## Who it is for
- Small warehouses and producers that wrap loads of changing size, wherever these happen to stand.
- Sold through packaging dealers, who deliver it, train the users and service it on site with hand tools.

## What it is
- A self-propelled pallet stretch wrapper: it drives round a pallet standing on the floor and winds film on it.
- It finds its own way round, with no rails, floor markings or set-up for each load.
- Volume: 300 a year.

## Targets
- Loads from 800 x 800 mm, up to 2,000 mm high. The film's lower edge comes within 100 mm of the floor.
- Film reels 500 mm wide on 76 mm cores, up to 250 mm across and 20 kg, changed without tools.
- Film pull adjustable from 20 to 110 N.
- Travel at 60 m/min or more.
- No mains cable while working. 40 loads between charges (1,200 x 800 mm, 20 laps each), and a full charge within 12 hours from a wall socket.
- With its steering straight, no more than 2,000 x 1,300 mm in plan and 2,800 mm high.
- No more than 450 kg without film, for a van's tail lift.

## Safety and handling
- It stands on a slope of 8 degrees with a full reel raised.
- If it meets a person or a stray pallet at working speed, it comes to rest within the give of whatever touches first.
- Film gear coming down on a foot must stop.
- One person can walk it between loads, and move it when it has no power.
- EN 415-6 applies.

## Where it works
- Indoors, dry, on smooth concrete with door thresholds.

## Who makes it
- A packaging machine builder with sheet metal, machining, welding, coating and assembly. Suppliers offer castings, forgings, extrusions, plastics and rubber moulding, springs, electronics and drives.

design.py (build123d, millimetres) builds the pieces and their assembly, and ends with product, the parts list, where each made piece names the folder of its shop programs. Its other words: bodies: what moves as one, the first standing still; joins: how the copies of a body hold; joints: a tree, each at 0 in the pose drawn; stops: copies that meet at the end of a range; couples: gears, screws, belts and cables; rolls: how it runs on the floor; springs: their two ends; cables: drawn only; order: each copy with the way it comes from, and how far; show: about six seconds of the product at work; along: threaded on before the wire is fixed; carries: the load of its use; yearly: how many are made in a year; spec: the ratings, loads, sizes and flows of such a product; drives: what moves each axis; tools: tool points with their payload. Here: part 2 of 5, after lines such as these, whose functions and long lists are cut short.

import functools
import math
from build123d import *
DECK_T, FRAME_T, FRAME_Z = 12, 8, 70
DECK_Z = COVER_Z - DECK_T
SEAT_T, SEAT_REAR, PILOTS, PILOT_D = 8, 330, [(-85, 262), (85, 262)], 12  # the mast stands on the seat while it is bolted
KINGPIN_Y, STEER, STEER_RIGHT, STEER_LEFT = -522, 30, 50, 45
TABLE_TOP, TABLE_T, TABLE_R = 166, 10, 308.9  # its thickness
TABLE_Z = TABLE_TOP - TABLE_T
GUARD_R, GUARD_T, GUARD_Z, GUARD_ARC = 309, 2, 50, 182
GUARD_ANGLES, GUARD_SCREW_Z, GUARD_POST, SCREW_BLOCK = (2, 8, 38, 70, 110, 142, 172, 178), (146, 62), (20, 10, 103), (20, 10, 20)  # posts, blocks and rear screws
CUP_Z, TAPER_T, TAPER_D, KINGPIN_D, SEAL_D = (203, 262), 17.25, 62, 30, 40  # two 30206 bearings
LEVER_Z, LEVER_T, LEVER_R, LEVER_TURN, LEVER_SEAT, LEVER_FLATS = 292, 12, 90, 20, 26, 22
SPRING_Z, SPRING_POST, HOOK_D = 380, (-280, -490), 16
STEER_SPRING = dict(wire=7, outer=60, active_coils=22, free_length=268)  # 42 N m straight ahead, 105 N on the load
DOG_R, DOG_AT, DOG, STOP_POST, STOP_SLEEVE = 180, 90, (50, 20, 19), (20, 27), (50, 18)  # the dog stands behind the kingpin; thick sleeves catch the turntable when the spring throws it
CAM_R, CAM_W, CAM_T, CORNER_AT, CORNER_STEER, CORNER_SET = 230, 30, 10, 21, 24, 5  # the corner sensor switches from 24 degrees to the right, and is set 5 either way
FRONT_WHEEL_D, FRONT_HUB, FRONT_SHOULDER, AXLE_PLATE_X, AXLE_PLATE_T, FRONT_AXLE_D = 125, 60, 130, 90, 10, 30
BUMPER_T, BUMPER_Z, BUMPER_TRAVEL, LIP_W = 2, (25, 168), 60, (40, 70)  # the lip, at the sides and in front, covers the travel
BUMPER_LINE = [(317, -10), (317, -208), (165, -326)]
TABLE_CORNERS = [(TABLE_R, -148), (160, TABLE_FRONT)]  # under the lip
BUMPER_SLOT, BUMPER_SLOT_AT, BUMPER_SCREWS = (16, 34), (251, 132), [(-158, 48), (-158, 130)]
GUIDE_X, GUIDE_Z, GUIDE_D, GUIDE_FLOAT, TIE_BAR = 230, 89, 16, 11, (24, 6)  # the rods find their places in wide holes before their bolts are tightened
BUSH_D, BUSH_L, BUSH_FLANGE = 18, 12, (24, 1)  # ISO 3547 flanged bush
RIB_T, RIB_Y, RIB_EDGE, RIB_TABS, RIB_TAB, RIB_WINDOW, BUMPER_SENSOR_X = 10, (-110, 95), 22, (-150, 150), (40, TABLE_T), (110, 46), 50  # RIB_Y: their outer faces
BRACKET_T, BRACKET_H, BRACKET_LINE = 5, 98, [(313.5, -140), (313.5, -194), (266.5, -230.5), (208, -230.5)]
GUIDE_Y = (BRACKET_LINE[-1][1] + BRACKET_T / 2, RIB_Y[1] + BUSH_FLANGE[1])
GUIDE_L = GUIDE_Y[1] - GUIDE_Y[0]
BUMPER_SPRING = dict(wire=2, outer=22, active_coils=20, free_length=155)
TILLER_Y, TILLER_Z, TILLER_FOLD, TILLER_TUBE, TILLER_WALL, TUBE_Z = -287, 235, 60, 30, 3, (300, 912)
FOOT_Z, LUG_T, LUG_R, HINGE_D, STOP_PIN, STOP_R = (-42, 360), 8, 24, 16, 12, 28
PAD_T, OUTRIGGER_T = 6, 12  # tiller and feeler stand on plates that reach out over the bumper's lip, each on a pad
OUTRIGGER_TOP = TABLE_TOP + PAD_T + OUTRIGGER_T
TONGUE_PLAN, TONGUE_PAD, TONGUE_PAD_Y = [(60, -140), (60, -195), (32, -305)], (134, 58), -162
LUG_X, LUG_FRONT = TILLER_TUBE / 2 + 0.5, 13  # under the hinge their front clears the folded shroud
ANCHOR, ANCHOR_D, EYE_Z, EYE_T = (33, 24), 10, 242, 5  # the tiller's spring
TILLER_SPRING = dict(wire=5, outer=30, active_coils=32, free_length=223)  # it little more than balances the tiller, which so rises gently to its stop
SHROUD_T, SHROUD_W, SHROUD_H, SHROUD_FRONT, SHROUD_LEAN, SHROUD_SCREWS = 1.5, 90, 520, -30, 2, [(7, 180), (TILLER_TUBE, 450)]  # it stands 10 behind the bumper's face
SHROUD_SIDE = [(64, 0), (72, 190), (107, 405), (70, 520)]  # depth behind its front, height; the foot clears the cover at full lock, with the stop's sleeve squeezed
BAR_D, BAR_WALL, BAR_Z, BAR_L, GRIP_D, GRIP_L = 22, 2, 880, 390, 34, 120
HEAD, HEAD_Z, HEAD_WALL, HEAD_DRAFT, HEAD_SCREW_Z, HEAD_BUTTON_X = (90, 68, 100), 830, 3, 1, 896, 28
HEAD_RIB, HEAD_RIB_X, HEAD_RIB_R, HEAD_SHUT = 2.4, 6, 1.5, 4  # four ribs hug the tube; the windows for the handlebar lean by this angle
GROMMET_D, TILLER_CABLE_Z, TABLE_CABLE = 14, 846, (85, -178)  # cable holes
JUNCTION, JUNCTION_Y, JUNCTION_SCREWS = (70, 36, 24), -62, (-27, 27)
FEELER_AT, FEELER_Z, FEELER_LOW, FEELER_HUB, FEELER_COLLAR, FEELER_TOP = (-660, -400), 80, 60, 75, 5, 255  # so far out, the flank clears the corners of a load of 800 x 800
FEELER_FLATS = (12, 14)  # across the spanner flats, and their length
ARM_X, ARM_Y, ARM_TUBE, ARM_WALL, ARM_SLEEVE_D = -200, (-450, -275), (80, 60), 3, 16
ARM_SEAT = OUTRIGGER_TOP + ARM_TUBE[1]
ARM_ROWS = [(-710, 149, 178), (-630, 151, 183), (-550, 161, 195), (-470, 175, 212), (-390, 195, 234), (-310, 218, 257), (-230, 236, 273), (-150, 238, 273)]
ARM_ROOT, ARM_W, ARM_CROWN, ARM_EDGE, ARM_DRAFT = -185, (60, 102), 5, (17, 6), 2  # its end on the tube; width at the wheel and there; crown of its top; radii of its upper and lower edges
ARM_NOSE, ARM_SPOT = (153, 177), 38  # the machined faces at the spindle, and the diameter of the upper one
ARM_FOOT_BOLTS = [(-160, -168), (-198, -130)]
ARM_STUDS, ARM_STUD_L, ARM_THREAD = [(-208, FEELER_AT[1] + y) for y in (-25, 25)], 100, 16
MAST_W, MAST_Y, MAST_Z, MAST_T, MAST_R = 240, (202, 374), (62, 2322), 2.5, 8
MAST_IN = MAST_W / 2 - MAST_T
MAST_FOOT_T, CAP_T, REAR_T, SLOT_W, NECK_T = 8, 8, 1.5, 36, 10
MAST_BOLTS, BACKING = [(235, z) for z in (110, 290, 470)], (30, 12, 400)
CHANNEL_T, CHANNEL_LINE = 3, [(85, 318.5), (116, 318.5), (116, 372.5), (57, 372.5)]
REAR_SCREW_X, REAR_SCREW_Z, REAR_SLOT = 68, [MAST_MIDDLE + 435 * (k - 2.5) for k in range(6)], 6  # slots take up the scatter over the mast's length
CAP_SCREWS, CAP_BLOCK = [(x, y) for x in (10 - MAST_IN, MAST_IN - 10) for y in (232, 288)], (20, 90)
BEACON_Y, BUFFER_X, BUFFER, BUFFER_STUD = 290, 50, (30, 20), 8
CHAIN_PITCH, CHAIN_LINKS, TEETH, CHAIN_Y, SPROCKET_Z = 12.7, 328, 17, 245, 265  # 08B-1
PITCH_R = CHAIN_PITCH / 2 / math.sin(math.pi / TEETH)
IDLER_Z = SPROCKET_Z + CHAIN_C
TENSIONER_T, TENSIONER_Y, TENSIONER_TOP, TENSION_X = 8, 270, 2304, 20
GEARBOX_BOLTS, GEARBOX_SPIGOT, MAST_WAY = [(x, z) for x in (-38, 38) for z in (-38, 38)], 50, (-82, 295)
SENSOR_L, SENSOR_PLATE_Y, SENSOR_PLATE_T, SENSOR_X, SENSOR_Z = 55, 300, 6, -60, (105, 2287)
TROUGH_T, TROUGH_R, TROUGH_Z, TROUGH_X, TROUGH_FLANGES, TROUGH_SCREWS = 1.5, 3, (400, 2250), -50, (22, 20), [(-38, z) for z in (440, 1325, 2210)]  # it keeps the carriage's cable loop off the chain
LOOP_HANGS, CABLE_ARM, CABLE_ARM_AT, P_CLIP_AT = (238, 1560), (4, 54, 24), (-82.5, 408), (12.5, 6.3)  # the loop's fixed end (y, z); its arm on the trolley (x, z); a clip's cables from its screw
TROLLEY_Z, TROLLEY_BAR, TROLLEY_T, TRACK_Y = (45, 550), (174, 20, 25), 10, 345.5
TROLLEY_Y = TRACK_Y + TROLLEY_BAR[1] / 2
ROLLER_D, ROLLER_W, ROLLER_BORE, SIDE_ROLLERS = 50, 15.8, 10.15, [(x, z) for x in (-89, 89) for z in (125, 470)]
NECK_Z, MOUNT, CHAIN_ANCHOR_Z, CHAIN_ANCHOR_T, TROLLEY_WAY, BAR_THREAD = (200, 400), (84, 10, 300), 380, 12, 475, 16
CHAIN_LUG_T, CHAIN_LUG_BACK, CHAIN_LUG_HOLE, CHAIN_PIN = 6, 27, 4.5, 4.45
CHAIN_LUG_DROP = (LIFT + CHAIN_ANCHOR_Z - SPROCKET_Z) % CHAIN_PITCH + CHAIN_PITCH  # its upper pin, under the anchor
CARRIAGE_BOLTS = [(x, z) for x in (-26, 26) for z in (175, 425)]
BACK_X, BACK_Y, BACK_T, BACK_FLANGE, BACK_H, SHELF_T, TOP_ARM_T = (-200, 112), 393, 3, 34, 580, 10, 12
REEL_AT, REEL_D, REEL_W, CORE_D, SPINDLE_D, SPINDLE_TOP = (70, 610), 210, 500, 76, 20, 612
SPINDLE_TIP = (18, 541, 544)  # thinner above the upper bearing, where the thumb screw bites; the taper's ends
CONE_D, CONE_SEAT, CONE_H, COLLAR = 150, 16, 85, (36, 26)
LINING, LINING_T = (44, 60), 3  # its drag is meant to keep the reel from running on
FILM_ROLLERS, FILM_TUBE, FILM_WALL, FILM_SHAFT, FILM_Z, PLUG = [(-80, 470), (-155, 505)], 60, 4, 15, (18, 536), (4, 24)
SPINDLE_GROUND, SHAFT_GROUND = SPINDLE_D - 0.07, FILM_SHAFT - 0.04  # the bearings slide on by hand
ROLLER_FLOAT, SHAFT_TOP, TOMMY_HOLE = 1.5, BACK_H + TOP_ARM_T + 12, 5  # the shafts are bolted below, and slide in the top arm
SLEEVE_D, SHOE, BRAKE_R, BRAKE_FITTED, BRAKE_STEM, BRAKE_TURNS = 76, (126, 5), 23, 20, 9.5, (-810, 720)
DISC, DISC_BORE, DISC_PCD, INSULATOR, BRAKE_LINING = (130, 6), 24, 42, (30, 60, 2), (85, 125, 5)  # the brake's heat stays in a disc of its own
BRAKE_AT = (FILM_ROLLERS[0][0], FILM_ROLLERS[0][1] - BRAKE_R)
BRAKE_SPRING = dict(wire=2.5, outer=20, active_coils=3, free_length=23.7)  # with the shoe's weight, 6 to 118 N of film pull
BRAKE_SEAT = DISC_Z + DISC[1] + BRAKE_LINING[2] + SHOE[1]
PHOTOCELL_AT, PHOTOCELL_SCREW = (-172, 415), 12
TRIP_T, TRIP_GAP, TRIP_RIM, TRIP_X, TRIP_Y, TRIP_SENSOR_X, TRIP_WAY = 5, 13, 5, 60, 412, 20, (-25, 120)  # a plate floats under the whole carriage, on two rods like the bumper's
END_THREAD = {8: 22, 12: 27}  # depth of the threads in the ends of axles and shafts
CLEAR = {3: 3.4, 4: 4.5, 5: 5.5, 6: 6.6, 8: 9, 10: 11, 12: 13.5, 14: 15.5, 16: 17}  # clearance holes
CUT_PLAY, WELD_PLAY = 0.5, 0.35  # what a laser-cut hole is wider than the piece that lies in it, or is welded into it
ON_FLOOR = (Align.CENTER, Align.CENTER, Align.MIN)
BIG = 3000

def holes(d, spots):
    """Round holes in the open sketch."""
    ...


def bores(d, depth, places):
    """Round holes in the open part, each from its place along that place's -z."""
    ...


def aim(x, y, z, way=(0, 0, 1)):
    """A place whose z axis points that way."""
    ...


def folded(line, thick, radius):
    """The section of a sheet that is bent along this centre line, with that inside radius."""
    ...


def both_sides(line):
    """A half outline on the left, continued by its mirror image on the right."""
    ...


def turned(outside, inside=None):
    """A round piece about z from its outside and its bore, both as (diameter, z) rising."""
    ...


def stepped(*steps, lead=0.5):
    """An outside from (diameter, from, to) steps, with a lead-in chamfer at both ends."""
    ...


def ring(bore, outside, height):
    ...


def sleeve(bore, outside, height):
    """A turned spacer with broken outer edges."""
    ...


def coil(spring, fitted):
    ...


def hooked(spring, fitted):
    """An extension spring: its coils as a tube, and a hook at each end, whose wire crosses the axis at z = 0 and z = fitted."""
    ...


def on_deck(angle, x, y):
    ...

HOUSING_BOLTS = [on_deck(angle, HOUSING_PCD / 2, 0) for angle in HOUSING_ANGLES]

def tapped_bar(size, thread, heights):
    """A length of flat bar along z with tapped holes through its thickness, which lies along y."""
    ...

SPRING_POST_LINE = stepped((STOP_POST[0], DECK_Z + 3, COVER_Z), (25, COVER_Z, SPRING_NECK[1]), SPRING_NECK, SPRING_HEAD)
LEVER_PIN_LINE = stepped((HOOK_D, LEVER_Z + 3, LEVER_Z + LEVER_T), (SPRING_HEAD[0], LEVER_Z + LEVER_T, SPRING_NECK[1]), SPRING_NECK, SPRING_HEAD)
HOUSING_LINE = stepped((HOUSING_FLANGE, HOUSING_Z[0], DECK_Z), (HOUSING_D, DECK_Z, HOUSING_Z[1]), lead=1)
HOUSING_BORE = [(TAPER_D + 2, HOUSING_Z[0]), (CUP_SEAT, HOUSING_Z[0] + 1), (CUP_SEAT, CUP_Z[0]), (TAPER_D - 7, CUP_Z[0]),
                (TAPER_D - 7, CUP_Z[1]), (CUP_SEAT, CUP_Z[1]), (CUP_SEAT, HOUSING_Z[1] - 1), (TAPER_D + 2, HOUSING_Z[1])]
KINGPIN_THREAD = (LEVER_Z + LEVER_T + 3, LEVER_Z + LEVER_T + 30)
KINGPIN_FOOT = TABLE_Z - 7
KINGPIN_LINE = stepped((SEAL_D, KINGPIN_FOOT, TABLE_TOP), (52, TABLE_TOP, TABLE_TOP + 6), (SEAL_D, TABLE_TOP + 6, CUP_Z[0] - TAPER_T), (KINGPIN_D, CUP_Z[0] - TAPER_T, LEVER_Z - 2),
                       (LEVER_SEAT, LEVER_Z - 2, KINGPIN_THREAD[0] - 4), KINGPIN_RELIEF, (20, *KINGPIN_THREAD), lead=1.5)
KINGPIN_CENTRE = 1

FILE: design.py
KINGPIN_BORE = [(10, KINGPIN_FOOT), (10, KINGPIN_THREAD[1] - KINGPIN_CENTRE * math.sqrt(3)), (10 + 2 * KINGPIN_CENTRE, KINGPIN_THREAD[1])]  # the tiller's and bumper's cable rises through it
FRONT_AXLE_END = FRONT_SHOULDER + FRONT_HUB - 1
FRONT_AXLE_LINE = stepped((19.97, -FRONT_AXLE_END, -FRONT_SHOULDER), (FRONT_AXLE_D, -FRONT_SHOULDER, FRONT_SHOULDER), (19.97, FRONT_SHOULDER, FRONT_AXLE_END), lead=1)


def tapped_end(thread, depth, place):
    """A blind tapped hole in the open part, with the tap drill's run-out and point under it."""
    core = {4: 3.3, 5: 4.2, 6: 5, 8: 6.8, 10: 8.5, 12: 10.2}[thread]
    run = depth + 0.6 * thread
    add(place * turned([(0, -run - 0.3 * core), (core, -run), (core, -depth), (thread, -depth), (thread, 0)], [(0, 0)]), mode=Mode.SUBTRACT)


def make_spring_post():
    return turned(SPRING_POST_LINE)


def make_stop_post():
    with BuildPart() as post:
        Cylinder(STOP_POST[0] / 2, STOP_POST[1], align=ON_FLOOR)
    return post.part


STOP_SLEEVE_BORE = STOP_POST[0] - 1  # stretched on


def make_stop_sleeve():
    return ring(STOP_SLEEVE_BORE, *STOP_SLEEVE)


def make_lever_pin():
    return turned(LEVER_PIN_LINE)


def make_kingpin_housing():
    with BuildPart() as housing:
        add(turned(HOUSING_LINE, HOUSING_BORE))
        bores(10, DECK_T, [Pos(x, y - KINGPIN_Y, DECK_Z) for x, y in HOUSING_BOLTS])
    return housing.part


def make_kingpin():
    with BuildPart() as kingpin:
        add(turned(KINGPIN_LINE, KINGPIN_BORE))
        with Locations(*[(s * (LEVER_FLATS / 2 + 5), 0, LEVER_Z - 2) for s in (-1, 1)]):  # two flats drive the lever
            Box(10, LEVER_SEAT, LEVER_T + 2, align=ON_FLOOR, mode=Mode.SUBTRACT)
    return kingpin.part


def make_kingpin_spacer():
    return sleeve(KINGPIN_D + 0.1, SEAL_D, LEVER_Z - CUP_Z[1] - TAPER_T)


def make_steering_lever():
    with BuildPart() as lever:
        with BuildSketch(mode=Mode.PRIVATE) as seat:
            Circle((LEVER_SEAT + CUT_PLAY) / 2)
            Rectangle(LEVER_FLATS + 0.3, LEVER_SEAT + 2, mode=Mode.INTERSECT)
        with BuildSketch():
            with Locations((0, -LEVER_R / 2)):
                SlotCenterToCenter(LEVER_R, 48, rotation=90)
            add(seat.sketch, mode=Mode.SUBTRACT)
            holes(HOOK_D + WELD_PLAY, [(0, -LEVER_R)])
        extrude(amount=LEVER_T)
    return lever.part


RIB_MIDDLES = (RIB_Y[0] + RIB_T / 2, RIB_Y[1] - RIB_T / 2)


def make_turntable():
    with BuildPart() as table:
        with BuildSketch():
            with BuildLine():
                Polyline(*both_sides([(TABLE_R, 0), *TABLE_CORNERS]))
                ThreePointArc((-TABLE_R, 0), (0, TABLE_R), (TABLE_R, 0))
            make_face()
            with Locations(*[(x, y) for x in RIB_TABS for y in RIB_MIDDLES]):
                Rectangle(RIB_TAB[0] + WELD_PLAY, RIB_T + WELD_PLAY, mode=Mode.SUBTRACT)
            holes(SEAL_D + WELD_PLAY, [(0, 0)])
            holes(CLEAR[10], ARM_FOOT_BOLTS)
            holes(GROMMET_D, [TABLE_CABLE])
            holes(4, [(x, JUNCTION_Y) for x in JUNCTION_SCREWS])
        extrude(amount=TABLE_T, dir=(0, 0, 1))
    return table.part


def rib(windows, threads):
    """It stiffens the turntable, is tabbed into it, and carries a bush for each of the bumper's rods."""
    low = GUIDE_Z - RIB_EDGE
    with BuildPart() as plate:
        with BuildSketch() as plan:
            with Locations((0, low)):
                Rectangle(2 * (GUIDE_X + RIB_EDGE), TABLE_Z - low, align=(Align.CENTER, Align.MIN))
            fillet(plan.vertices().group_by(Axis.Y)[0], RIB_EDGE)
            with Locations(*[(x, TABLE_Z) for x in RIB_TABS]):
                Rectangle(*RIB_TAB, align=(Align.CENTER, Align.MIN))
            with Locations(*[(x, (low + TABLE_Z) / 2) for x in windows]):
                SlotOverall(*RIB_WINDOW, mode=Mode.SUBTRACT)
            holes(BUSH_D, [(-GUIDE_X, GUIDE_Z), (GUIDE_X, GUIDE_Z)])
            if threads:
                holes(12, [(x, GUIDE_Z) for x in threads])
        extrude(amount=RIB_T)
    return plate.part


def make_front_rib():
    return rib((0, *RIB_TABS), ())


def make_rear_rib():
    return rib(RIB_TABS, (-BUMPER_SENSOR_X, BUMPER_SENSOR_X))


def make_corner_cam():
    """It lies under the sensor from CORNER_STEER to full lock, wherever the sensor is set."""
    with BuildPart() as cam:
        with BuildSketch(Plane.XZ.rotated((0, 0, CORNER_AT + CORNER_STEER))):
            with Locations((CAM_R, 0)):
                Rectangle(CAM_W, CAM_T, align=(Align.CENTER, Align.MIN))
        revolve(axis=Axis.Z, revolution_arc=STEER_RIGHT - CORNER_STEER + 2 * CORNER_SET)
    return cam.part


def make_steering_dog():
    with BuildPart() as dog:
        Box(*DOG, align=ON_FLOOR)
    return dog.part


def make_axle_plate():
    with BuildPart() as plate:
        with BuildSketch() as plan:
            Polygon((-30, FRONT_WHEEL_D / 2 - 30), (30, FRONT_WHEEL_D / 2 - 30), (65, TABLE_Z), (-65, TABLE_Z), align=None)
            fillet(plan.vertices().group_by(Axis.Y)[0], 20)
            holes(FRONT_AXLE_D + WELD_PLAY, [(0, FRONT_WHEEL_D / 2)])
        extrude(amount=AXLE_PLATE_T)
    return plate.part


def make_front_axle():
    with BuildPart() as axle:
        add(turned(FRONT_AXLE_LINE))
        for s in (-1, 1):
            tapped_end(8, END_THREAD[8], aim(0, 0, s * FRONT_AXLE_END, (0, 0, s)))
    return axle.part


def make_guard_post():
    return tapped_bar(GUARD_POST, 5, [z - TABLE_Z + GUARD_POST[2] for z in GUARD_SCREW_Z])


def make_screw_block():
    return tapped_bar(SCREW_BLOCK, 5, [SCREW_BLOCK[2] / 2])


GUARD_ENDS = GUARD_ANGLES[0], GUARD_ANGLES[-1]
GUARD_HOLES = [*((a, GUARD_SCREW_Z[0]) for a in GUARD_ANGLES), *((a, GUARD_SCREW_Z[1]) for a in GUARD_ENDS)]
GUARD_SCREWS = [Rot(0, 0, a) * aim(GUARD_R + GUARD_T, 0, z, (1, 0, 0)) for a, z in GUARD_HOLES]


def make_guard():
    with BuildPart() as guard:
        with BuildSketch(Plane.XZ.rotated((0, 0, 90 - GUARD_ARC / 2))):
            with Locations((GUARD_R, GUARD_Z)):
                Rectangle(GUARD_T, TABLE_TOP - GUARD_Z, align=Align.MIN)
        revolve(axis=Axis.Z, revolution_arc=GUARD_ARC)
        bores(CLEAR[5], 6, [place * Pos(0, 0, 1) for place in GUARD_SCREWS])
    return guard.part


GUIDE_GROUND = GUIDE_D - 0.06
GUIDE_LINE = stepped((GUIDE_GROUND, 0, GUIDE_L))


def make_guide_rod():
    with BuildPart() as rod:
        add(turned(GUIDE_LINE))
        tapped_end(8, END_THREAD[8], aim(0, 0, 0, (0, 0, -1)))
        tapped_end(8, END_THREAD[8], Pos(0, 0, GUIDE_L))
    return rod.part


def tie_bar(half):
    """It joins the ends of two guide rods, is their stop, and is what the two sensors see."""
    width, thick = TIE_BAR
    with BuildPart() as bar:
        with BuildSketch():
            SlotCenterToCenter(2 * half, width)
            holes(GUIDE_FLOAT, [(-half, 0), (half, 0)])
        extrude(amount=thick)
    return bar.part


def make_bumper_bar():
    return tie_bar(GUIDE_X)


def make_bumper():
    (x0, y0), (x1, y1), (low, high) = *BUMPER_LINE[1:], BUMPER_Z
    slant = Vector(y0 - y1, x1 - x0).normalized()  # the slanted face looks this way
    x, z = BUMPER_SLOT_AT
    with BuildPart() as bumper:
        with BuildSketch(Plane.XY.offset(low)):
            add(folded(both_sides(BUMPER_LINE), BUMPER_T, 4))
        extrude(amount=high - low, dir=(0, 0, 1))
        with BuildSketch(Plane.YZ):  # the sides rise to meet the guard
            with BuildLine():
                Polyline((-62, GUARD_Z + 4), (0, GUARD_Z + 4), (0, low), (-108, low))
                RadiusArc((-108, low), (-62, GUARD_Z + 4), 60)
            make_face()
            with Locations(*BUMPER_SCREWS):
                Circle(CLEAR[5] / 2)
        extrude(amount=x0 + 5, both=True, mode=Mode.SUBTRACT)
        for s in (-1, 1):
            with BuildSketch(Plane((s * x, y1 + (x - x1) * (y0 - y1) / (x0 - x1), z), x_dir=(-slant.Y, s * slant.X, 0), z_dir=(s * slant.X, slant.Y, 0))):
                RectangleRounded(*BUMPER_SLOT, 6)
            extrude(amount=5, both=True, mode=Mode.SUBTRACT)
    return bumper.part


def make_bumper_lip():
    (x0, y0), (x1, y1), (x2, y2) = BUMPER_LINE
    beside, ahead = LIP_W
    inner = [(x0 - beside, y0), (x1 - beside, y1 + beside), (x2, y2 + ahead)]
    with BuildPart() as lip:
        with BuildSketch() as plan:
            Polygon(*both_sides(inner), *both_sides(BUMPER_LINE)[::-1], align=None)
            fillet(plan.vertices().filter_by(lambda v: v.Y < y0 - 1), 5)
        extrude(amount=BUMPER_T, dir=(0, 0, 1))
    return lip.part


def make_bumper_bracket():
    with BuildPart() as bracket:
        with BuildSketch():
            add(folded(BRACKET_LINE, BRACKET_T, 5))
        extrude(amount=BRACKET_H / 2, both=True)
        bores(5, 10, [aim(BRACKET_LINE[0][0] + 5, y, z - GUIDE_Z, (1, 0, 0)) for y, z in BUMPER_SCREWS])
        bores(GUIDE_FLOAT, 10, [aim(GUIDE_X, BRACKET_LINE[-1][1] + 5, 0, (0, 1, 0))])
    return bracket.part


# ---- tiller: its pieces are drawn from the hinge's axis
def make_tongue_pad():
    with BuildPart() as pad:
        with BuildSketch():
            RectangleRounded(*TONGUE_PAD, 6)
        extrude(amount=PAD_T)
    return pad.part


def make_tiller_tongue():
    with BuildPart() as tongue:
        with BuildSketch() as plan:
            Polygon(*both_sides(TONGUE_PLAN)[::-1], align=None)
            fillet(plan.vertices(), 8)
        extrude(amount=OUTRIGGER_T)
    return tongue.part


def make_tiller_lug():
    play, floor, rear = math.degrees(CUT_PLAY / 2 / STOP_R), OUTRIGGER_TOP - TILLER_Z, ANCHOR[0] + 7
    with BuildPart() as lug:
        with BuildSketch():
            Circle(LUG_R)
            with Locations(ANCHOR):
                Circle(ANCHOR_D + 1)
            Polygon((-LUG_FRONT, 0), (-LUG_FRONT, floor), (rear, floor), (rear, ANCHOR[1]), (0, LUG_R - 2), align=None)
            SlotArc(Edge.make_circle(STOP_R, start_angle=270 + play, end_angle=270 + TILLER_FOLD - play), STOP_PIN + CUT_PLAY, mode=Mode.SUBTRACT)
            holes(HINGE_D + 0.25, [(0, 0)])
            holes(ANCHOR_D + WELD_PLAY, [ANCHOR])
        extrude(amount=LUG_T)
    return lug.part


def make_anchor_pin():
    with BuildPart() as pin:
        Cylinder(ANCHOR_D / 2, 2 * (LUG_X + LUG_T))
    return pin.part


def make_tiller_foot():
    with BuildPart() as foot:
        with Locations((0, 0, FOOT_Z[0])):
            Box(TILLER_TUBE, TILLER_TUBE, FOOT_Z[1] - FOOT_Z[0], align=ON_FLOOR)
        bores(HINGE_D - 0.02, TILLER_TUBE, [aim(TILLER_TUBE / 2, 0, 0, (1, 0, 0))])  # both dowels are pressed in
        bores(STOP_PIN - 0.02, TILLER_TUBE, [aim(TILLER_TUBE / 2, 0, -STOP_R, (1, 0, 0))])
    return foot.part


def box_tube(width, height, wall):
    with BuildSketch() as section:
        RectangleRounded(width, height, wall + 1)
        RectangleRounded(width - 2 * wall, height - 2 * wall, 1, mode=Mode.SUBTRACT)
    return section.sketch


TILLER_HOLE = aim(TILLER_TUBE / 2, 0, TILLER_CABLE_Z, (1, 0, 0))


def make_tiller_tube():
    half = TILLER_TUBE / 2
    with BuildPart() as tube:
        extrude(Pos(0, 0, TUBE_Z[0]) * box_tube(TILLER_TUBE, TILLER_TUBE, TILLER_WALL), TUBE_Z[1] - TUBE_Z[0])
        bores(BAR_D + 0.25, TILLER_TUBE, [aim(half, 0, BAR_Z, (1, 0, 0))])
        bores(GROMMET_D, half, [TILLER_HOLE])
        bores(5, TILLER_TUBE, [aim(0, half, HEAD_SCREW_Z, (0, 1, 0))])
    return tube.part


def make_spring_eye():
    with BuildPart() as eye:
        with BuildSketch() as plan:
            Polygon((TILLER_TUBE / 2, -12), (ANCHOR[0] + 13, -12), (ANCHOR[0] + 13, 10), (TILLER_TUBE / 2, 30), align=None)
            fillet(plan.vertices().group_by(Axis.X)[-1], 6)
            holes(ANCHOR_D + WELD_PLAY, [(ANCHOR[0], 0)])
        extrude(amount=EYE_T)
    return eye.part


EYE_X = 11


def make_eye_pin():
    with BuildPart() as pin:
        Cylinder(ANCHOR_D / 2, 2 * EYE_X)
    return pin.part


BOSS_L = SHROUD_W / 2 - SHROUD_T - TILLER_TUBE / 2


def make_shroud_boss():
    return sleeve(5, 14, BOSS_L)


def make_handlebar():
    return ring(BAR_D - 2 * BAR_WALL, BAR_D, BAR_L)


SHROUD_PLACE = Pos(0, SHROUD_FRONT) * Rot(-SHROUD_LEAN, 0, 0)


def make_shroud():
    x, deep = (SHROUD_W - SHROUD_T) / 2, max(y for y, _ in SHROUD_SIDE) + 5
    with BuildPart() as shroud:
        with BuildSketch():
            add(folded(both_sides([(x, deep), (x, SHROUD_T / 2)]), SHROUD_T, 6))
        extrude(amount=SHROUD_H, dir=(0, 0, 1))
        with BuildSketch(Plane.YZ) as flank:
            Polygon((-5, 0), *SHROUD_SIDE, (-5, SHROUD_H), align=None)
            fillet(flank.vertices().filter_by(lambda v: 0 < v.Y < SHROUD_H), 200)
            fillet(flank.vertices().filter_by(lambda v: v.Y < 1 and v.X > 0), 8)
        extrude(amount=SHROUD_W, both=True, mode=Mode.INTERSECT)
        bores(CLEAR[5], 2 * SHROUD_W, [SHROUD_PLACE.inverse() * aim(SHROUD_W, y, z, (1, 0, 0)) for y, z in SHROUD_SCREWS])
    return shroud.part


def make_shroud_cap():
    tube = (SHROUD_PLACE.inverse() * Pos(0, TILLER_TUBE, SHROUD_H)).position.Y
    with BuildPart() as cap:
        with BuildSketch() as plan:
            Rectangle(SHROUD_W, SHROUD_SIDE[-1][0], align=(Align.CENTER, Align.MIN))
            fillet(plan.vertices().group_by(Axis.Y)[0], 6 + SHROUD_T)
            with Locations((0, tube - TILLER_TUBE / 2 - 1)):
                Rectangle(TILLER_TUBE + 2, SHROUD_W, align=(Align.CENTER, Align.MIN), mode=Mode.SUBTRACT)
        extrude(amount=SHROUD_T)
    return cap.part


def drafted(width, depth, low, high, draft):
    """A block that has these sizes at its top, and widens downward by the draft."""
    grow = (high - low) * math.tan(math.radians(draft))
    return Solid.make_wedge(width + 2 * grow, high - low, depth + 2 * grow, grow, grow, width + grow, depth + grow, Plane((-width / 2 - grow, depth / 2 + grow, low), (1, 0, 0), (0, -1, 0)))


def head_body(inset=0.0):
    with BuildPart() as body:
        add(drafted(HEAD[0] - 2 * inset, HEAD[1] - 2 * inset, HEAD_Z, HEAD_Z + HEAD[2] - inset, HEAD_DRAFT))
        fillet(body.edges().group_by(Axis.Z)[1], 16 - inset)
        fillet(body.edges().group_by(Axis.Z)[-1], 6 - inset)
    return body.part


HEAD_SEAT = HEAD[1] / 2 + (HEAD_Z + HEAD[2] - HEAD_SCREW_Z) * math.tan(math.radians(HEAD_DRAFT)) - 0.3  # a spot face for the screw


def head_room():
    """The head's inside, round its ribs."""
    reach, low = (HEAD[1] - TILLER_TUBE) / 2, BAR_Z + 12
    with BuildPart() as room:
        add(head_body(HEAD_WALL))
        skin = room.faces()
        with Locations(*[(x, s * (TILLER_TUBE + reach) / 2, low) for x in (-HEAD_RIB_X, HEAD_RIB_X) for s in (-1, 1)]):
            add(drafted(HEAD_RIB, reach - 0.1, 0, HEAD_Z + HEAD[2] - low, -HEAD_DRAFT / 2), mode=Mode.SUBTRACT)
        roots = room.edges().filter_by(lambda e: abs((e @ 0.5).X) < 2 * HEAD_RIB_X and e.bounding_box().size.X < 2 * HEAD_RIB and (e @ 0.5).Z > low - 1)
        fillet(roots.filter_by(lambda e: min(face.distance_to(e @ 0.5) for face in skin) < 0.01), HEAD_RIB_R)
    return room.part


def head_window():
    """It straddles the handlebar, and widens downward."""
    r, lean = BAR_D / 2 + 0.3, math.radians(HEAD_SHUT)
    top, foot = (r * math.cos(lean), BAR_Z + r * math.sin(lean)), (r / math.cos(lean) + (BAR_Z - HEAD_Z) * math.tan(lean), HEAD_Z)
    with BuildSketch(Plane.YZ) as window:
        with BuildLine():
            Polyline(*both_sides([top, foot]))
            ThreePointArc((-top[0], top[1]), (0, BAR_Z + r), top)
        make_face()
    return window.sketch


def make_tiller_head():
    width, _, height = HEAD
    with BuildPart() as head:
        add(head_body())
        add(head_room(), mode=Mode.SUBTRACT)
        extrude(head_window(), width, both=True, mode=Mode.SUBTRACT)
        bores(11, 2, [aim(0, HEAD_SEAT + 2, HEAD_SCREW_Z, (0, 1, 0))])
        bores(CLEAR[5], 2 * HEAD_WALL, [aim(0, HEAD_SEAT, HEAD_SCREW_Z, (0, 1, 0))])
        bores(16.4, 8, [Pos(s * HEAD_BUTTON_X, 0, HEAD_Z + height) for s in (-1, 0, 1)])
    return head.part


# ---- feeler
ARM_PAD_PLAN = [(-218, -150), (-166, -190), (-140, -190), (-140, -112), (-218, -112)]  # behind the lip's travel


def arm_plate(plan, thick, d):
    with BuildPart() as plate:
        with BuildSketch() as face:
            Polygon(*plan, align=None)
            fillet(face.vertices(), 6)
            holes(d, ARM_FOOT_BOLTS)
        extrude(amount=thick, dir=(0, 0, 1))
    return plate.part


def make_arm_pad():
    return arm_plate(ARM_PAD_PLAN, PAD_T, CLEAR[10])


def make_arm_foot():
    half = ARM_TUBE[0] / 2 + 6
    return arm_plate([(ARM_X - half, ARM_Y[1] + 10), (ARM_X - half, ARM_Y[1] - 50), (ARM_X + half, ARM_Y[1] - 50), *ARM_PAD_PLAN[2:]], OUTRIGGER_T, 10)


def make_arm_tube():
    with BuildPart() as tube:
        extrude(Plane.XZ.offset(-ARM_Y[1]) * box_tube(*ARM_TUBE, ARM_WALL), ARM_Y[1] - ARM_Y[0])
        bores(ARM_SLEEVE_D + 0.25, ARM_TUBE[1], [Pos(x - ARM_X, y, ARM_TUBE[1] / 2) for x, y in ARM_STUDS])
    return tube.part


ARM_SLEEVE_LINE = stepped((ARM_SLEEVE_D, 0, ARM_TUBE[1]), lead=1.5)  # the welds lie in its chamfers, and are dressed flush


def make_arm_sleeve():
    return turned(ARM_SLEEVE_LINE, [(CLEAR[10], 0), (CLEAR[10], ARM_TUBE[1])])  # the cast arm's studs clamp through it


def arm_section(x, low, high):
    """Crowned above, and drafted toward +y: the mould parts along the arm's middle, about which this side is mirrored."""
    half = ARM_W[1] / 2 + 5
    lean = half * math.tan(math.radians(ARM_DRAFT))
    with BuildSketch(Plane((x, FEELER_AT[1], 0), x_dir=(0, 1, 0), z_dir=(1, 0, 0))) as section:
        with BuildLine():
            top = ThreePointArc((half, high - ARM_CROWN - lean), (0, high), (-half, high - ARM_CROWN + lean))
            Polyline(top @ 1, (-half, low - lean), (half, low + lean), top @ 0)
        make_face()
    return section.sketch


@functools.cache
def arm_casting():
    """The feeler's arm as it is cast: it arches from the tube down to a round nose over the wheel."""
    (x, y), (tip, half) = FEELER_AT, (width / 2 for width in ARM_W)
    with BuildPart() as arm:
        loft([arm_section(*row) for row in ARM_ROWS])
        with BuildSketch(Plane.XY.offset(ARM_ROWS[0][1] - 10)) as plan:
            with BuildLine():
                root = SagittaArc((ARM_ROOT - 8, y + half), (ARM_ROOT - 8, y - half), 8)
                Polyline(root @ 1, (x - tip, y - tip), (x - tip, y + tip), root @ 0)
            make_face()
            fillet(plan.vertices().group_by(Axis.X)[-1], ARM_EDGE[0] + 4)
            fillet(plan.vertices().group_by(Axis.X)[0], tip)
        extrude(amount=BIG, dir=(0, 0, 1), mode=Mode.INTERSECT)
        for up, radius in zip((1, -1), ARM_EDGE):
            fillet(max(arm.faces(), key=lambda face: face.area * face.normal_at().Z * up).edges(), radius)
        split(bisect_by=Plane.XZ.offset(-y), keep=Keep.BOTTOM)
        mirror(about=Plane.XZ.offset(-y))
    return arm.part


ARM_STEP = ARM_X - ARM_TUBE[0] / 2  # the milled seat ends in a shoulder, which bears on the tube's side


def make_feeler_arm():
    low, high = ARM_NOSE
    with BuildPart() as arm:
        add(arm_casting())
        split(bisect_by=Plane.XY.offset(low))
        with Locations((ARM_STEP, FEELER_AT[1], ARM_SEAT)):
            Box(2 * ARM_TUBE[0], 2 * ARM_W[1], 20, align=(Align.MIN, Align.CENTER, Align.MAX), mode=Mode.SUBTRACT)
        bores(ARM_SPOT, 20, [Pos(*FEELER_AT, high + 20)])
        bores(16, high - low, [Pos(*FEELER_AT, high)])
        for x, y in ARM_STUDS:
            tapped_end(10, ARM_THREAD, aim(x, y, ARM_SEAT, (0, 0, -1)))
    return arm.part


FEELER_THREAD = (16, FEELER_HUB + FEELER_COLLAR, FEELER_TOP)
FEELER_LINE = stepped((19.97, 1, FEELER_HUB), (25, FEELER_HUB, FEELER_THREAD[1]), FEELER_THREAD, lead=1)


def make_feeler_spindle():
    with BuildPart() as spindle:
        add(turned(FEELER_LINE))
        tapped_end(8, END_THREAD[8], aim(0, 0, 1, (0, 0, -1)))
        flats, length = FEELER_FLATS
        with Locations(*[(s * (flats / 2 + 5), 0, FEELER_TOP - length) for s in (-1, 1)]):
            Box(10, 20, length, align=ON_FLOOR, mode=Mode.SUBTRACT)
    return spindle.part


# ================================================================ mast and lift
def make_mast():
    x = (MAST_W - MAST_T) / 2
    with BuildPart() as mast:
        with BuildSketch(Plane.XY.offset(MAST_Z[0])):
            add(folded(both_sides([(x, MAST_Y[1]), (x, MAST_Y[0] + MAST_T / 2)]), MAST_T, MAST_R))
        extrude(amount=MAST_Z[1] - MAST_Z[0], dir=(0, 0, 1))
        bores(CLEAR[10], MAST_W, [aim(MAST_W / 2, y, z, (1, 0, 0)) for y, z in MAST_BOLTS])
        with BuildSketch(Plane.XZ.offset(-MAST_Y[0])):
            with Locations((0, SPROCKET_Z)):
                Circle((GEARBOX_SPIGOT + CUT_PLAY) / 2)
                with Locations(*GEARBOX_BOLTS):
                    Circle(CLEAR[8] / 2)
            with Locations(MAST_WAY):
                Circle(GROMMET_D / 2)
        extrude(amount=-MAST_T, mode=Mode.SUBTRACT)
    return mast.part


def make_mast_channel():
    with BuildPart() as channel:
        with BuildSketch(Plane.XY.offset(MAST_Z[0] + MAST_FOOT_T)):
            add(folded(CHANNEL_LINE, CHANNEL_T, 3))
        extrude(amount=MAST_Z[1] - MAST_Z[0] - MAST_FOOT_T, dir=(0, 0, 1))
        bores(3, 10, [aim(REAR_SCREW_X, MAST_Y[1], z, (0, 1, 0)) for z in REAR_SCREW_Z])
    return channel.part


def mast_end(half, front, rear, radius):
    """The outline of the mast's foot or cap, with the threads for two buffers."""
    with BuildSketch() as plan:
        with Locations((0, front)):
            Rectangle(2 * half, rear - front, align=(Align.CENTER, Align.MIN))
        fillet(plan.vertices().group_by(Axis.Y)[0], radius)
        holes(8, [(-BUFFER_X, TRACK_Y), (BUFFER_X, TRACK_Y)])
    return plan.sketch


def make_mast_foot():
    with BuildPart() as foot:
        with BuildSketch():
            add(mast_end(MAST_IN, MAST_Y[0] + MAST_T, MAST_Y[1], MAST_R + 1))
            holes(PILOT_D + 1, PILOTS)
        extrude(amount=MAST_FOOT_T)
    return foot.part


def make_mast_cap():
    with BuildPart() as cap:
        with BuildSketch():
            add(mast_end(MAST_W / 2, MAST_Y[0], MAST_Y[1] + REAR_T, MAST_R + MAST_T))
            holes(CLEAR[8], [*CAP_SCREWS, (-TENSION_X, CHAIN_Y), (TENSION_X, CHAIN_Y)])
            holes(8, [(0, CHAIN_Y)])  # a set screw here locks the tensioner against its two screws, from above
            holes(CLEAR[16], [(0, BEACON_Y)])
        extrude(amount=CAP_T)
    return cap.part


def make_cap_block():
    size, length = CAP_BLOCK
    middle = (CAP_SCREWS[0][1] + CAP_SCREWS[1][1]) / 2
    return tapped_bar((size, size, length), 8, [y - middle + length / 2 for _, y in CAP_SCREWS[:2]])


def make_backing_bar():
    return tapped_bar(BACKING, 10, [z - MAST_BOLTS[1][1] + BACKING[2] / 2 for _, z in MAST_BOLTS])


def make_sensor_plate():
    with BuildPart() as plate:
        with BuildSketch() as plan:
            with Locations((-MAST_IN, 0)):
                Rectangle(MAST_IN + SENSOR_X + 16, 28, align=(Align.MIN, Align.CENTER))
            fillet(plan.vertices().group_by(Axis.X)[-1], 8)
            holes(12, [(SENSOR_X, 0)])
        extrude(amount=SENSOR_PLATE_T)
    return plate.part


def make_rear_cover():
    with BuildPart() as cover:
        with BuildSketch():
            with Locations((SLOT_W / 2, MAST_Z[0] + MAST_FOOT_T)):
                Rectangle((MAST_W - SLOT_W) / 2, MAST_Z[1] - MAST_Z[0] - MAST_FOOT_T, align=Align.MIN)
            with Locations(*[(REAR_SCREW_X, z) for z in REAR_SCREW_Z]):
                SlotOverall(REAR_SLOT, CLEAR[3], rotation=90, mode=Mode.SUBTRACT)
        extrude(amount=REAR_T)
    return cover.part


TROUGH_FOOT = MAST_Y[0] + MAST_T + SCREW_BLOCK[1]
TROUGH_Y = (TROUGH_FOOT + TROUGH_T / 2, CHANNEL_LINE[0][1])  # the middles of its foot and of its lip
LOOP_SCREW = aim(TROUGH_X - TROUGH_T / 2, LOOP_HANGS[0] - P_CLIP_AT[0], LOOP_HANGS[1], (-1, 0, 0))


def make_cable_trough():
    (front, rear), (foot, lip) = TROUGH_Y, TROUGH_FLANGES
    with BuildPart() as trough:
        with BuildSketch(Plane.XY.offset(TROUGH_Z[0])):
            add(folded([(TROUGH_X + foot, front), (TROUGH_X, front), (TROUGH_X, rear), (TROUGH_X - lip, rear)], TROUGH_T, TROUGH_R))
        extrude(amount=TROUGH_Z[1] - TROUGH_Z[0], dir=(0, 0, 1))
        bores(CLEAR[5], 3 * TROUGH_T, [LOOP_SCREW * Pos(0, 0, TROUGH_T), *(aim(x, TROUGH_FOOT + 2 * TROUGH_T, z, (0, 1, 0)) for x, z in TROUGH_SCREWS)])
    return trough.part


CABLE_ARM_SCREW = TROLLEY_Y - CABLE_ARM[1] + 19


def make_cable_arm():
    """It reaches from the trolley into the trough."""
    thick, length, height = CABLE_ARM
    with BuildPart() as arm:
        with BuildSketch() as plan:
            with Locations((TROLLEY_Y, CABLE_ARM_AT[1])):
                Rectangle(length, height, align=(Align.MAX, Align.CENTER))
            fillet(plan.vertices().group_by(Axis.X)[0], 5)
            holes(5, [(CABLE_ARM_SCREW, CABLE_ARM_AT[1])])
        extrude(amount=thick)
    return arm.part


def make_tensioner():
    y, z = TENSIONER_Y + TENSIONER_T / 2, TENSIONER_TOP - TENSIONER_T / 2
    with BuildPart() as hanger:
        with BuildSketch(Plane.YZ):
            add(folded([(CHAIN_Y - 16, z), (y, z), (y, IDLER_Z - 22)], TENSIONER_T, 12))
        extrude(amount=TENSION_X + 14, both=True)
        bores(8, TENSIONER_T, [Pos(s * TENSION_X, CHAIN_Y, TENSIONER_TOP) for s in (-1, 1)])
        bores(12.5, TENSIONER_T, [aim(0, TENSIONER_Y + TENSIONER_T, IDLER_Z, (0, 1, 0))])
    return hanger.part


def make_trolley_plate():
    (low, high), half = TROLLEY_Z, TROLLEY_BAR[0] / 2 - 5
    with BuildPart() as plate:
        with BuildSketch():
            with Locations((0, low + 5)):
                Rectangle(2 * half, high - low - 10, align=(Align.CENTER, Align.MIN))
            with Locations(*SIDE_ROLLERS):
                RectangleRounded(28, 50, 8)
            with Locations(CABLE_ARM_AT):
                RectangleRounded(20, 40, 8)
            with Locations((-45, 265), (45, 265)):
                RectangleRounded(44, 190, 14, mode=Mode.SUBTRACT)
            with Locations((0, 125)):
                RectangleRounded(120, 56, 14, mode=Mode.SUBTRACT)
            holes(8, SIDE_ROLLERS)
            holes(GROMMET_D, [(0, TROLLEY_WAY)])
        extrude(amount=TROLLEY_T)
    return plate.part


def make_trolley_bar():
    with BuildPart() as bar:
        Box(*TROLLEY_BAR)
        for s in (-1, 1):
            tapped_end(8, BAR_THREAD, aim(s * TROLLEY_BAR[0] / 2, 0, 0, (s, 0, 0)))
    return bar.part

def make_trolley_neck():
    with BuildPart() as neck:
        with BuildSketch():
            with Locations((TROLLEY_Y + TROLLEY_T, NECK_Z[0])):
                Rectangle(BACK_Y - 4 - TROLLEY_Y - TROLLEY_T, NECK_Z[1] - NECK_Z[0], align=Align.MIN)
        extrude(amount=NECK_T)
    return neck.part


def make_carriage_mount():
    with BuildPart() as mount:
        with BuildSketch():
            with Locations((0, sum(NECK_Z) / 2)):
                RectangleRounded(MOUNT[0], MOUNT[2], 8)
                Rectangle(NECK_T + WELD_PLAY, NECK_Z[1] - NECK_Z[0] + WELD_PLAY, mode=Mode.SUBTRACT)  # the neck is welded into this slot
            holes(8, CARRIAGE_BOLTS)
        extrude(amount=MOUNT[1])
    return mount.part


def make_chain_anchor():
    with BuildPart() as anchor:
        with BuildSketch() as plan:
            Polygon((PITCH_R - 19, CHAIN_Y - 22), (PITCH_R + 30, CHAIN_Y - 22), (PITCH_R + 30, TROLLEY_Y), (PITCH_R - 30, TROLLEY_Y), align=None)
            fillet(plan.vertices().group_by(Axis.Y)[0], 6)
            with Locations((PITCH_R, CHAIN_Y)):
                Rectangle(12.6, 17.8, mode=Mode.SUBTRACT)  # the 08B-1 chain passes through
        extrude(amount=CHAIN_ANCHOR_T)
    return anchor.part


def make_chain_lug():
    """It takes the place of one inner link of the 08B-1 chain: a connecting link pins each end of the chain to it. Drawn from the chain's middle."""
    pins = [(0, -CHAIN_LUG_DROP - k * CHAIN_PITCH) for k in (0, 1)]
    low, high = pins[1][1] - 7, pins[0][1] + 7
    with BuildPart() as lug:
        with BuildSketch() as plan:
            Polygon((-7, low), (14, low), (CHAIN_LUG_BACK, high), (CHAIN_LUG_BACK, 0), (7, 0), (7, high), (-7, high), align=None)
            fillet(plan.vertices().group_by(Axis.X)[0], 6)
            holes(CHAIN_LUG_HOLE, pins)
        extrude(amount=CHAIN_LUG_T)
    return lug.part


ROLLER_LINE = stepped((ROLLER_D, 0, ROLLER_W), lead=1)


def make_guide_roller():
    return turned(ROLLER_LINE, [(ROLLER_BORE, 0), (ROLLER_BORE, ROLLER_W)])


# ================================================================ film carriage
def make_carriage_back():
    (x0, x1), half = BACK_X, BACK_T / 2
    with BuildPart() as back:
        with BuildSketch():
            add(folded([(x0 + half, BACK_Y + BACK_FLANGE), (x0 + half, BACK_Y + half), (x1 - half, BACK_Y + half), (x1 - half, BACK_Y + BACK_FLANGE)], BACK_T, 3))
        extrude(amount=BACK_H, dir=(0, 0, 1))
        bores(CLEAR[8], BACK_T, [aim(x, BACK_Y + BACK_T, z, (0, 1, 0)) for x, z in CARRIAGE_BOLTS])
        bores(GROMMET_D, BACK_T, [aim(TRIP_WAY[0], BACK_Y + BACK_T, TRIP_WAY[1], (0, 1, 0))])
    return back.part


TRIP_RODS = [(TRIP_X, TRIP_Y), (-TRIP_X, TRIP_Y)]


def shelf_plan(x0, x1, front, rim=0):
    with BuildSketch() as plan:
        Polygon((x0, front), (x1, front), (x1, REEL_AT[1] + 60 + rim), (REEL_AT[0] - 70 - rim, REEL_AT[1] + 60 + rim), (x0, FILM_ROLLERS[1][1] + 35 + rim), align=None)
        fillet(plan.vertices().filter_by(lambda v: v.Y > front + 1), 25)
        fillet(plan.vertices().group_by(Axis.Y)[0], 5)
    return plan.sketch


def make_shelf():
    with BuildPart() as shelf:
        with BuildSketch():
            add(shelf_plan(BACK_X[0] + BACK_T + 0.2, BACK_X[1] - BACK_T - 0.2, BACK_Y + BACK_T))
            holes(CLEAR[8], FILM_ROLLERS)
            holes(CLEAR[12], [REEL_AT])
            holes(BUSH_D, TRIP_RODS)
        extrude(amount=SHELF_T)
    return shelf.part


def make_trip_plate():
    """It covers shelf, back and lower cone; the bolts' heads enter it as it lifts."""
    with BuildPart() as plate:
        with BuildSketch():
            add(shelf_plan(BACK_X[0] - TRIP_RIM, BACK_X[1] + TRIP_RIM, BACK_Y - TRIP_RIM, TRIP_RIM))
            with Locations(REEL_AT):
                Circle(CONE_D / 2)
            holes(18, FILM_ROLLERS)
            holes(25, [REEL_AT])
            holes(GUIDE_FLOAT - 1, TRIP_RODS)
        extrude(amount=TRIP_T)
    return plate.part


def make_trip_bracket():
    with BuildPart() as bracket:
        with BuildSketch() as plan:
            with Locations((0, TRIP_Y)):
                Rectangle(2 * (TRIP_X + RIB_EDGE), 2 * (TRIP_Y - BACK_Y - BACK_T))
            fillet(plan.vertices().group_by(Axis.Y)[-1], 12)
            holes(BUSH_D, TRIP_RODS)
            holes(12, [(-TRIP_SENSOR_X, TRIP_Y), (TRIP_SENSOR_X, TRIP_Y)])
        extrude(amount=RIB_T)
    return bracket.part


def make_trip_bar():
    return tie_bar(TRIP_X)


def make_top_arm():
    with BuildPart() as arm:
        with BuildSketch() as plan:
            Polygon((BACK_X[0], BACK_Y), (-30, BACK_Y), (-55, 495), (-140, 530), (BACK_X[0], 530), align=None)
            fillet(plan.vertices(), 8)
            holes(FILM_SHAFT + 0.25, FILM_ROLLERS)
            holes(12, [BRAKE_AT])
            holes(4, [(PHOTOCELL_AT[0] + s * PHOTOCELL_SCREW, PHOTOCELL_AT[1]) for s in (-1, 1)])
        extrude(amount=TOP_ARM_T)
    return arm.part


SPINDLE_LINE = [(SPINDLE_GROUND - 1, SHELF_T), (SPINDLE_GROUND, SHELF_T + 0.5), (SPINDLE_GROUND, SPINDLE_TIP[1]), (SPINDLE_TIP[0], SPINDLE_TIP[2]), (SPINDLE_TIP[0], SPINDLE_TOP - 6), (SPINDLE_TIP[0] - 6, SPINDLE_TOP)]


def make_reel_spindle():
    with BuildPart() as spindle:
        add(turned(SPINDLE_LINE))
        tapped_end(12, END_THREAD[12], aim(0, 0, SHELF_T, (0, 0, -1)))
    return spindle.part


CONE_LINE = [(LINING[1], 1), (CONE_D, CONE_SEAT - 4), (CONE_D, CONE_SEAT), (CORE_D - 0.2, CONE_SEAT), (CORE_D - 0.2, 36), (SPINDLE_D + 5, CONE_H)]  # the taper catches a reel wherever it hangs on the spindle
CONE_BORE = [(43, 1), (41.98, 1.5), (41.98, 12), (36, 12), (36, 15), (SPINDLE_D + 0.5, 15), (SPINDLE_D + 0.5, CONE_H)]  # N7: a 6004 is pressed in


def make_reel_cone():
    return turned(CONE_LINE, CONE_BORE)


COLLAR_LINE = stepped((26, 0, 2), (COLLAR[0], 2, COLLAR[1]))
COLLAR_BORE, COLLAR_SCREW_Z = SPINDLE_TIP[0] + 0.25, COLLAR[1] / 2 + 1


def make_reel_collar():
    with BuildPart() as collar:
        add(turned(COLLAR_LINE, [(COLLAR_BORE, 0), (COLLAR_BORE, COLLAR[1])]))
        bores(6, COLLAR[0] / 2, [aim(COLLAR[0] / 2, 0, COLLAR_SCREW_Z, (1, 0, 0))])
    return collar.part


FILM_TUBE_L = FILM_Z[1] - FILM_Z[0] - 2 * PLUG[0]
SLEEVE_BORE, SLEEVE_L = FILM_TUBE - 1.5, FILM_TUBE_L - 4  # stretched on
PLUG_SPIGOT = (FILM_TUBE - 2 * FILM_WALL - 0.1, *PLUG)
PLUG_LINE = stepped((FILM_TUBE, 0, PLUG[0]), PLUG_SPIGOT)
PLUG_BORE = [(33, 0), (31.98, 0.5), (31.98, 9), (28, 9), (28, PLUG[1])]  # N7: a 6002 is pressed in


def make_film_tube():
    return ring(FILM_TUBE - 2 * FILM_WALL, FILM_TUBE, FILM_TUBE_L)


def make_roller_sleeve():
    return ring(SLEEVE_BORE, SLEEVE_D, SLEEVE_L)


def make_roller_plug():
    return turned(PLUG_LINE, PLUG_BORE)


DISC_SCREWS = [tuple(Vector(DISC_PCD / 2, 0).rotate(Axis.Z, 120 * k))[:2] for k in range(3)]
DISC_THREAD, COUNTERSINK = 11, 9.2


def make_brake_plug():
    with BuildPart() as plug:
        add(make_roller_plug())
        for x, y in DISC_SCREWS:
            tapped_end(4, DISC_THREAD, aim(x, y, 0, (0, 0, -1)))
    return plug.part


def make_brake_insulator():
    bore, outside, thick = INSULATOR
    with BuildPart() as washer:
        with BuildSketch():
            Circle(outside / 2)
            holes(bore, [(0, 0)])
            holes(CLEAR[4], DISC_SCREWS)
        extrude(amount=thick)
    return washer.part


def make_brake_disc():
    outside, thick = DISC
    with BuildPart() as disc:
        with BuildSketch():
            Circle(outside / 2)
            holes(DISC_BORE, [(0, 0)])
        extrude(amount=thick)
        with Locations(*[(x, y, thick) for x, y in DISC_SCREWS]):
            CounterSinkHole(CLEAR[4] / 2, COUNTERSINK / 2, counter_sink_angle=90)
    return disc.part


TOMMY_Z = (BACK_H + TOP_ARM_T + SHAFT_TOP) / 2  # a pin through here holds the shaft while its screw is tightened
SHAFT_LINE = stepped((SHAFT_GROUND, SHELF_T, SHAFT_TOP))


def make_roller_shaft():
    with BuildPart() as shaft:
        add(turned(SHAFT_LINE))
        tapped_end(8, END_THREAD[8], aim(0, 0, SHELF_T, (0, 0, -1)))
        bores(TOMMY_HOLE, FILM_SHAFT, [aim(FILM_SHAFT / 2, 0, TOMMY_Z, (1, 0, 0))])
    return shaft.part


def make_lower_spacer():
    return sleeve(FILM_SHAFT + 0.25, 20, FILM_Z[0] - SHELF_T)


def make_upper_spacer():
    return sleeve(FILM_SHAFT + 0.25, 20, BACK_H - FILM_Z[1] - ROLLER_FLOAT)


def make_brake_shoe():
    with BuildPart() as shoe:
        with BuildSketch():
            Circle(SHOE[0] / 2)
            holes(20 + CUT_PLAY, [(0, 0)])
            holes(BRAKE_STEM + CUT_PLAY, [(0, -BRAKE_R)])  # the brake screw's stem keeps it from turning
        extrude(amount=SHOE[1])
    return shoe.part


BRAKE_PITCH, JAM_NUT_H = 1.75, 6
JAM_NUT_Z = BACK_H + TOP_ARM_T - BRAKE_SEAT - BRAKE_TURNS[0] / 360 * BRAKE_PITCH  # the nut locks the knob, and meets the top arm before the spring is solid
BRAKE_THREAD = (12, BRAKE_FITTED + 2, round(JAM_NUT_Z) + JAM_NUT_H + 18)
BRAKE_SCREW_LINE = stepped((BRAKE_STEM, -5.5, BRAKE_THREAD[1]), BRAKE_THREAD, lead=1)


def make_brake_screw():
    return turned(BRAKE_SCREW_LINE)


# ---- springs, each as long as it is fitted
def round_pins(a, b, pin, spring):
    """Where a spring's hooks pass behind the pins at a and b."""
    behind = (b - a).normalized() * (pin + spring["wire"]) / 2
    return a - behind, b + behind


STEER_HOOKS = round_pins(Vector(*SPRING_POST, SPRING_Z), Vector(*on_deck(STEER - LEVER_TURN, 0, -LEVER_R), SPRING_Z), HOOK_D, STEER_SPRING)
TILLER_HOOKS = [hook.Z for hook in round_pins(Vector(0, *ANCHOR), Vector(0, ANCHOR[0], EYE_Z), ANCHOR_D, TILLER_SPRING)]
FITTED = {"steering": (STEER_HOOKS[1] - STEER_HOOKS[0]).length, "tiller": TILLER_HOOKS[1] - TILLER_HOOKS[0], "bumper": RIB_Y[0] - BUSH_FLANGE[1] - GUIDE_Y[0], "brake": BRAKE_FITTED}


def make_steering_spring():
    return hooked(STEER_SPRING, FITTED["steering"])


def make_tiller_spring():
    return hooked(TILLER_SPRING, FITTED["tiller"])


def make_bumper_spring():
    return coil(BUMPER_SPRING, FITTED["bumper"])


def make_brake_spring():
    return coil(BRAKE_SPRING, FITTED["brake"])


# ================================================================ bought parts
def hexagon(flats, low, high, bore=0):
    with BuildPart() as part:
        with BuildSketch(Plane.XY.offset(low)):
            RegularPolygon(flats / 2, 6, major_radius=False)
            if bore:
                Circle(bore / 2, mode=Mode.SUBTRACT)
        extrude(amount=high - low)
    return part.part


def shank(d, length):
    tip = min(0.12 * d, 0.6)
    return [(d - 2 * tip, -length), (d, tip - length), (d, 0)]


def button_screw(d, length):
    """ISO 7380"""
    head, high, key = {3: (5.7, 1.65, 2), 4: (7.6, 2.2, 2.5), 5: (9.5, 2.75, 3), 6: (10.5, 3.3, 4), 8: (14, 4.4, 5)}[d]
    with BuildPart() as screw:
        add(turned([*shank(d, length), (head, 0), (head, 0.15 * high), (0.85 * head, 0.55 * high), (1.25 * key, high)]))
        add(hexagon(key, 0.4 * high, high), mode=Mode.SUBTRACT)
    return screw.part


def cap_screw(d, length):
    """ISO 4762"""
    head, key = {4: (7, 3), 8: (13, 6)}[d]
    with BuildPart() as screw:
        add(turned([*shank(d, length), (head, 0), (head, 0.9 * d), (0.9 * head, d)]))
        add(hexagon(key, 0.45 * d, d), mode=Mode.SUBTRACT)
    return screw.part


def set_screw(d, length):
    """ISO 4026"""
    with BuildPart() as screw:
        add(turned(shank(d, length)))
        add(hexagon(d / 2, -0.6 * d, 0), mode=Mode.SUBTRACT)
    return screw.part


FLATS = {4: 7, 5: 8, 8: 13, 10: 16, 12: 18, 14: 21, 16: 24, 20: 30}


def hex_bolt(d, length):
    """ISO 4017"""
    with BuildPart() as bolt:
        add(turned(shank(d, length)))
        add(hexagon(FLATS[d], 0, {8: 5.3, 10: 6.4, 12: 7.5, 14: 8.8}[d]))
    return bolt.part


def lock_nut(d):
    """ISO 10511"""
    body, high = {4: (3.2, 5), 5: (4.7, 6.2), 8: (6.8, 9.2), 10: (8.4, 11.4), 12: (10.8, 14.4), 14: (12.8, 17), 20: (18, 24)}[d]
    with BuildPart() as nut:
        add(hexagon(FLATS[d], 0, body, d))
        add(turned([(0.94 * FLATS[d], body), (0.8 * FLATS[d], high)], [(d, body), (d, high)]))
    return nut.part


def flange_nut():
    """M16, DIN 6923"""
    with BuildPart() as nut:
        add(hexagon(FLATS[16], 0, 16, 16))
        add(turned([(34.5, 0), (34.5, 2.4), (FLATS[16] - 0.2, 4.7)], [(16, 0), (16, 4.7)]))
    return nut.part


def countersunk_screw(length):
    """M4, ISO 10642"""
    with BuildPart() as screw:
        add(turned([*shank(4, length)[:2], (4, -2.48), (8.96, 0)]))
        add(hexagon(2.5, -1.76, 0), mode=Mode.SUBTRACT)
    return screw.part
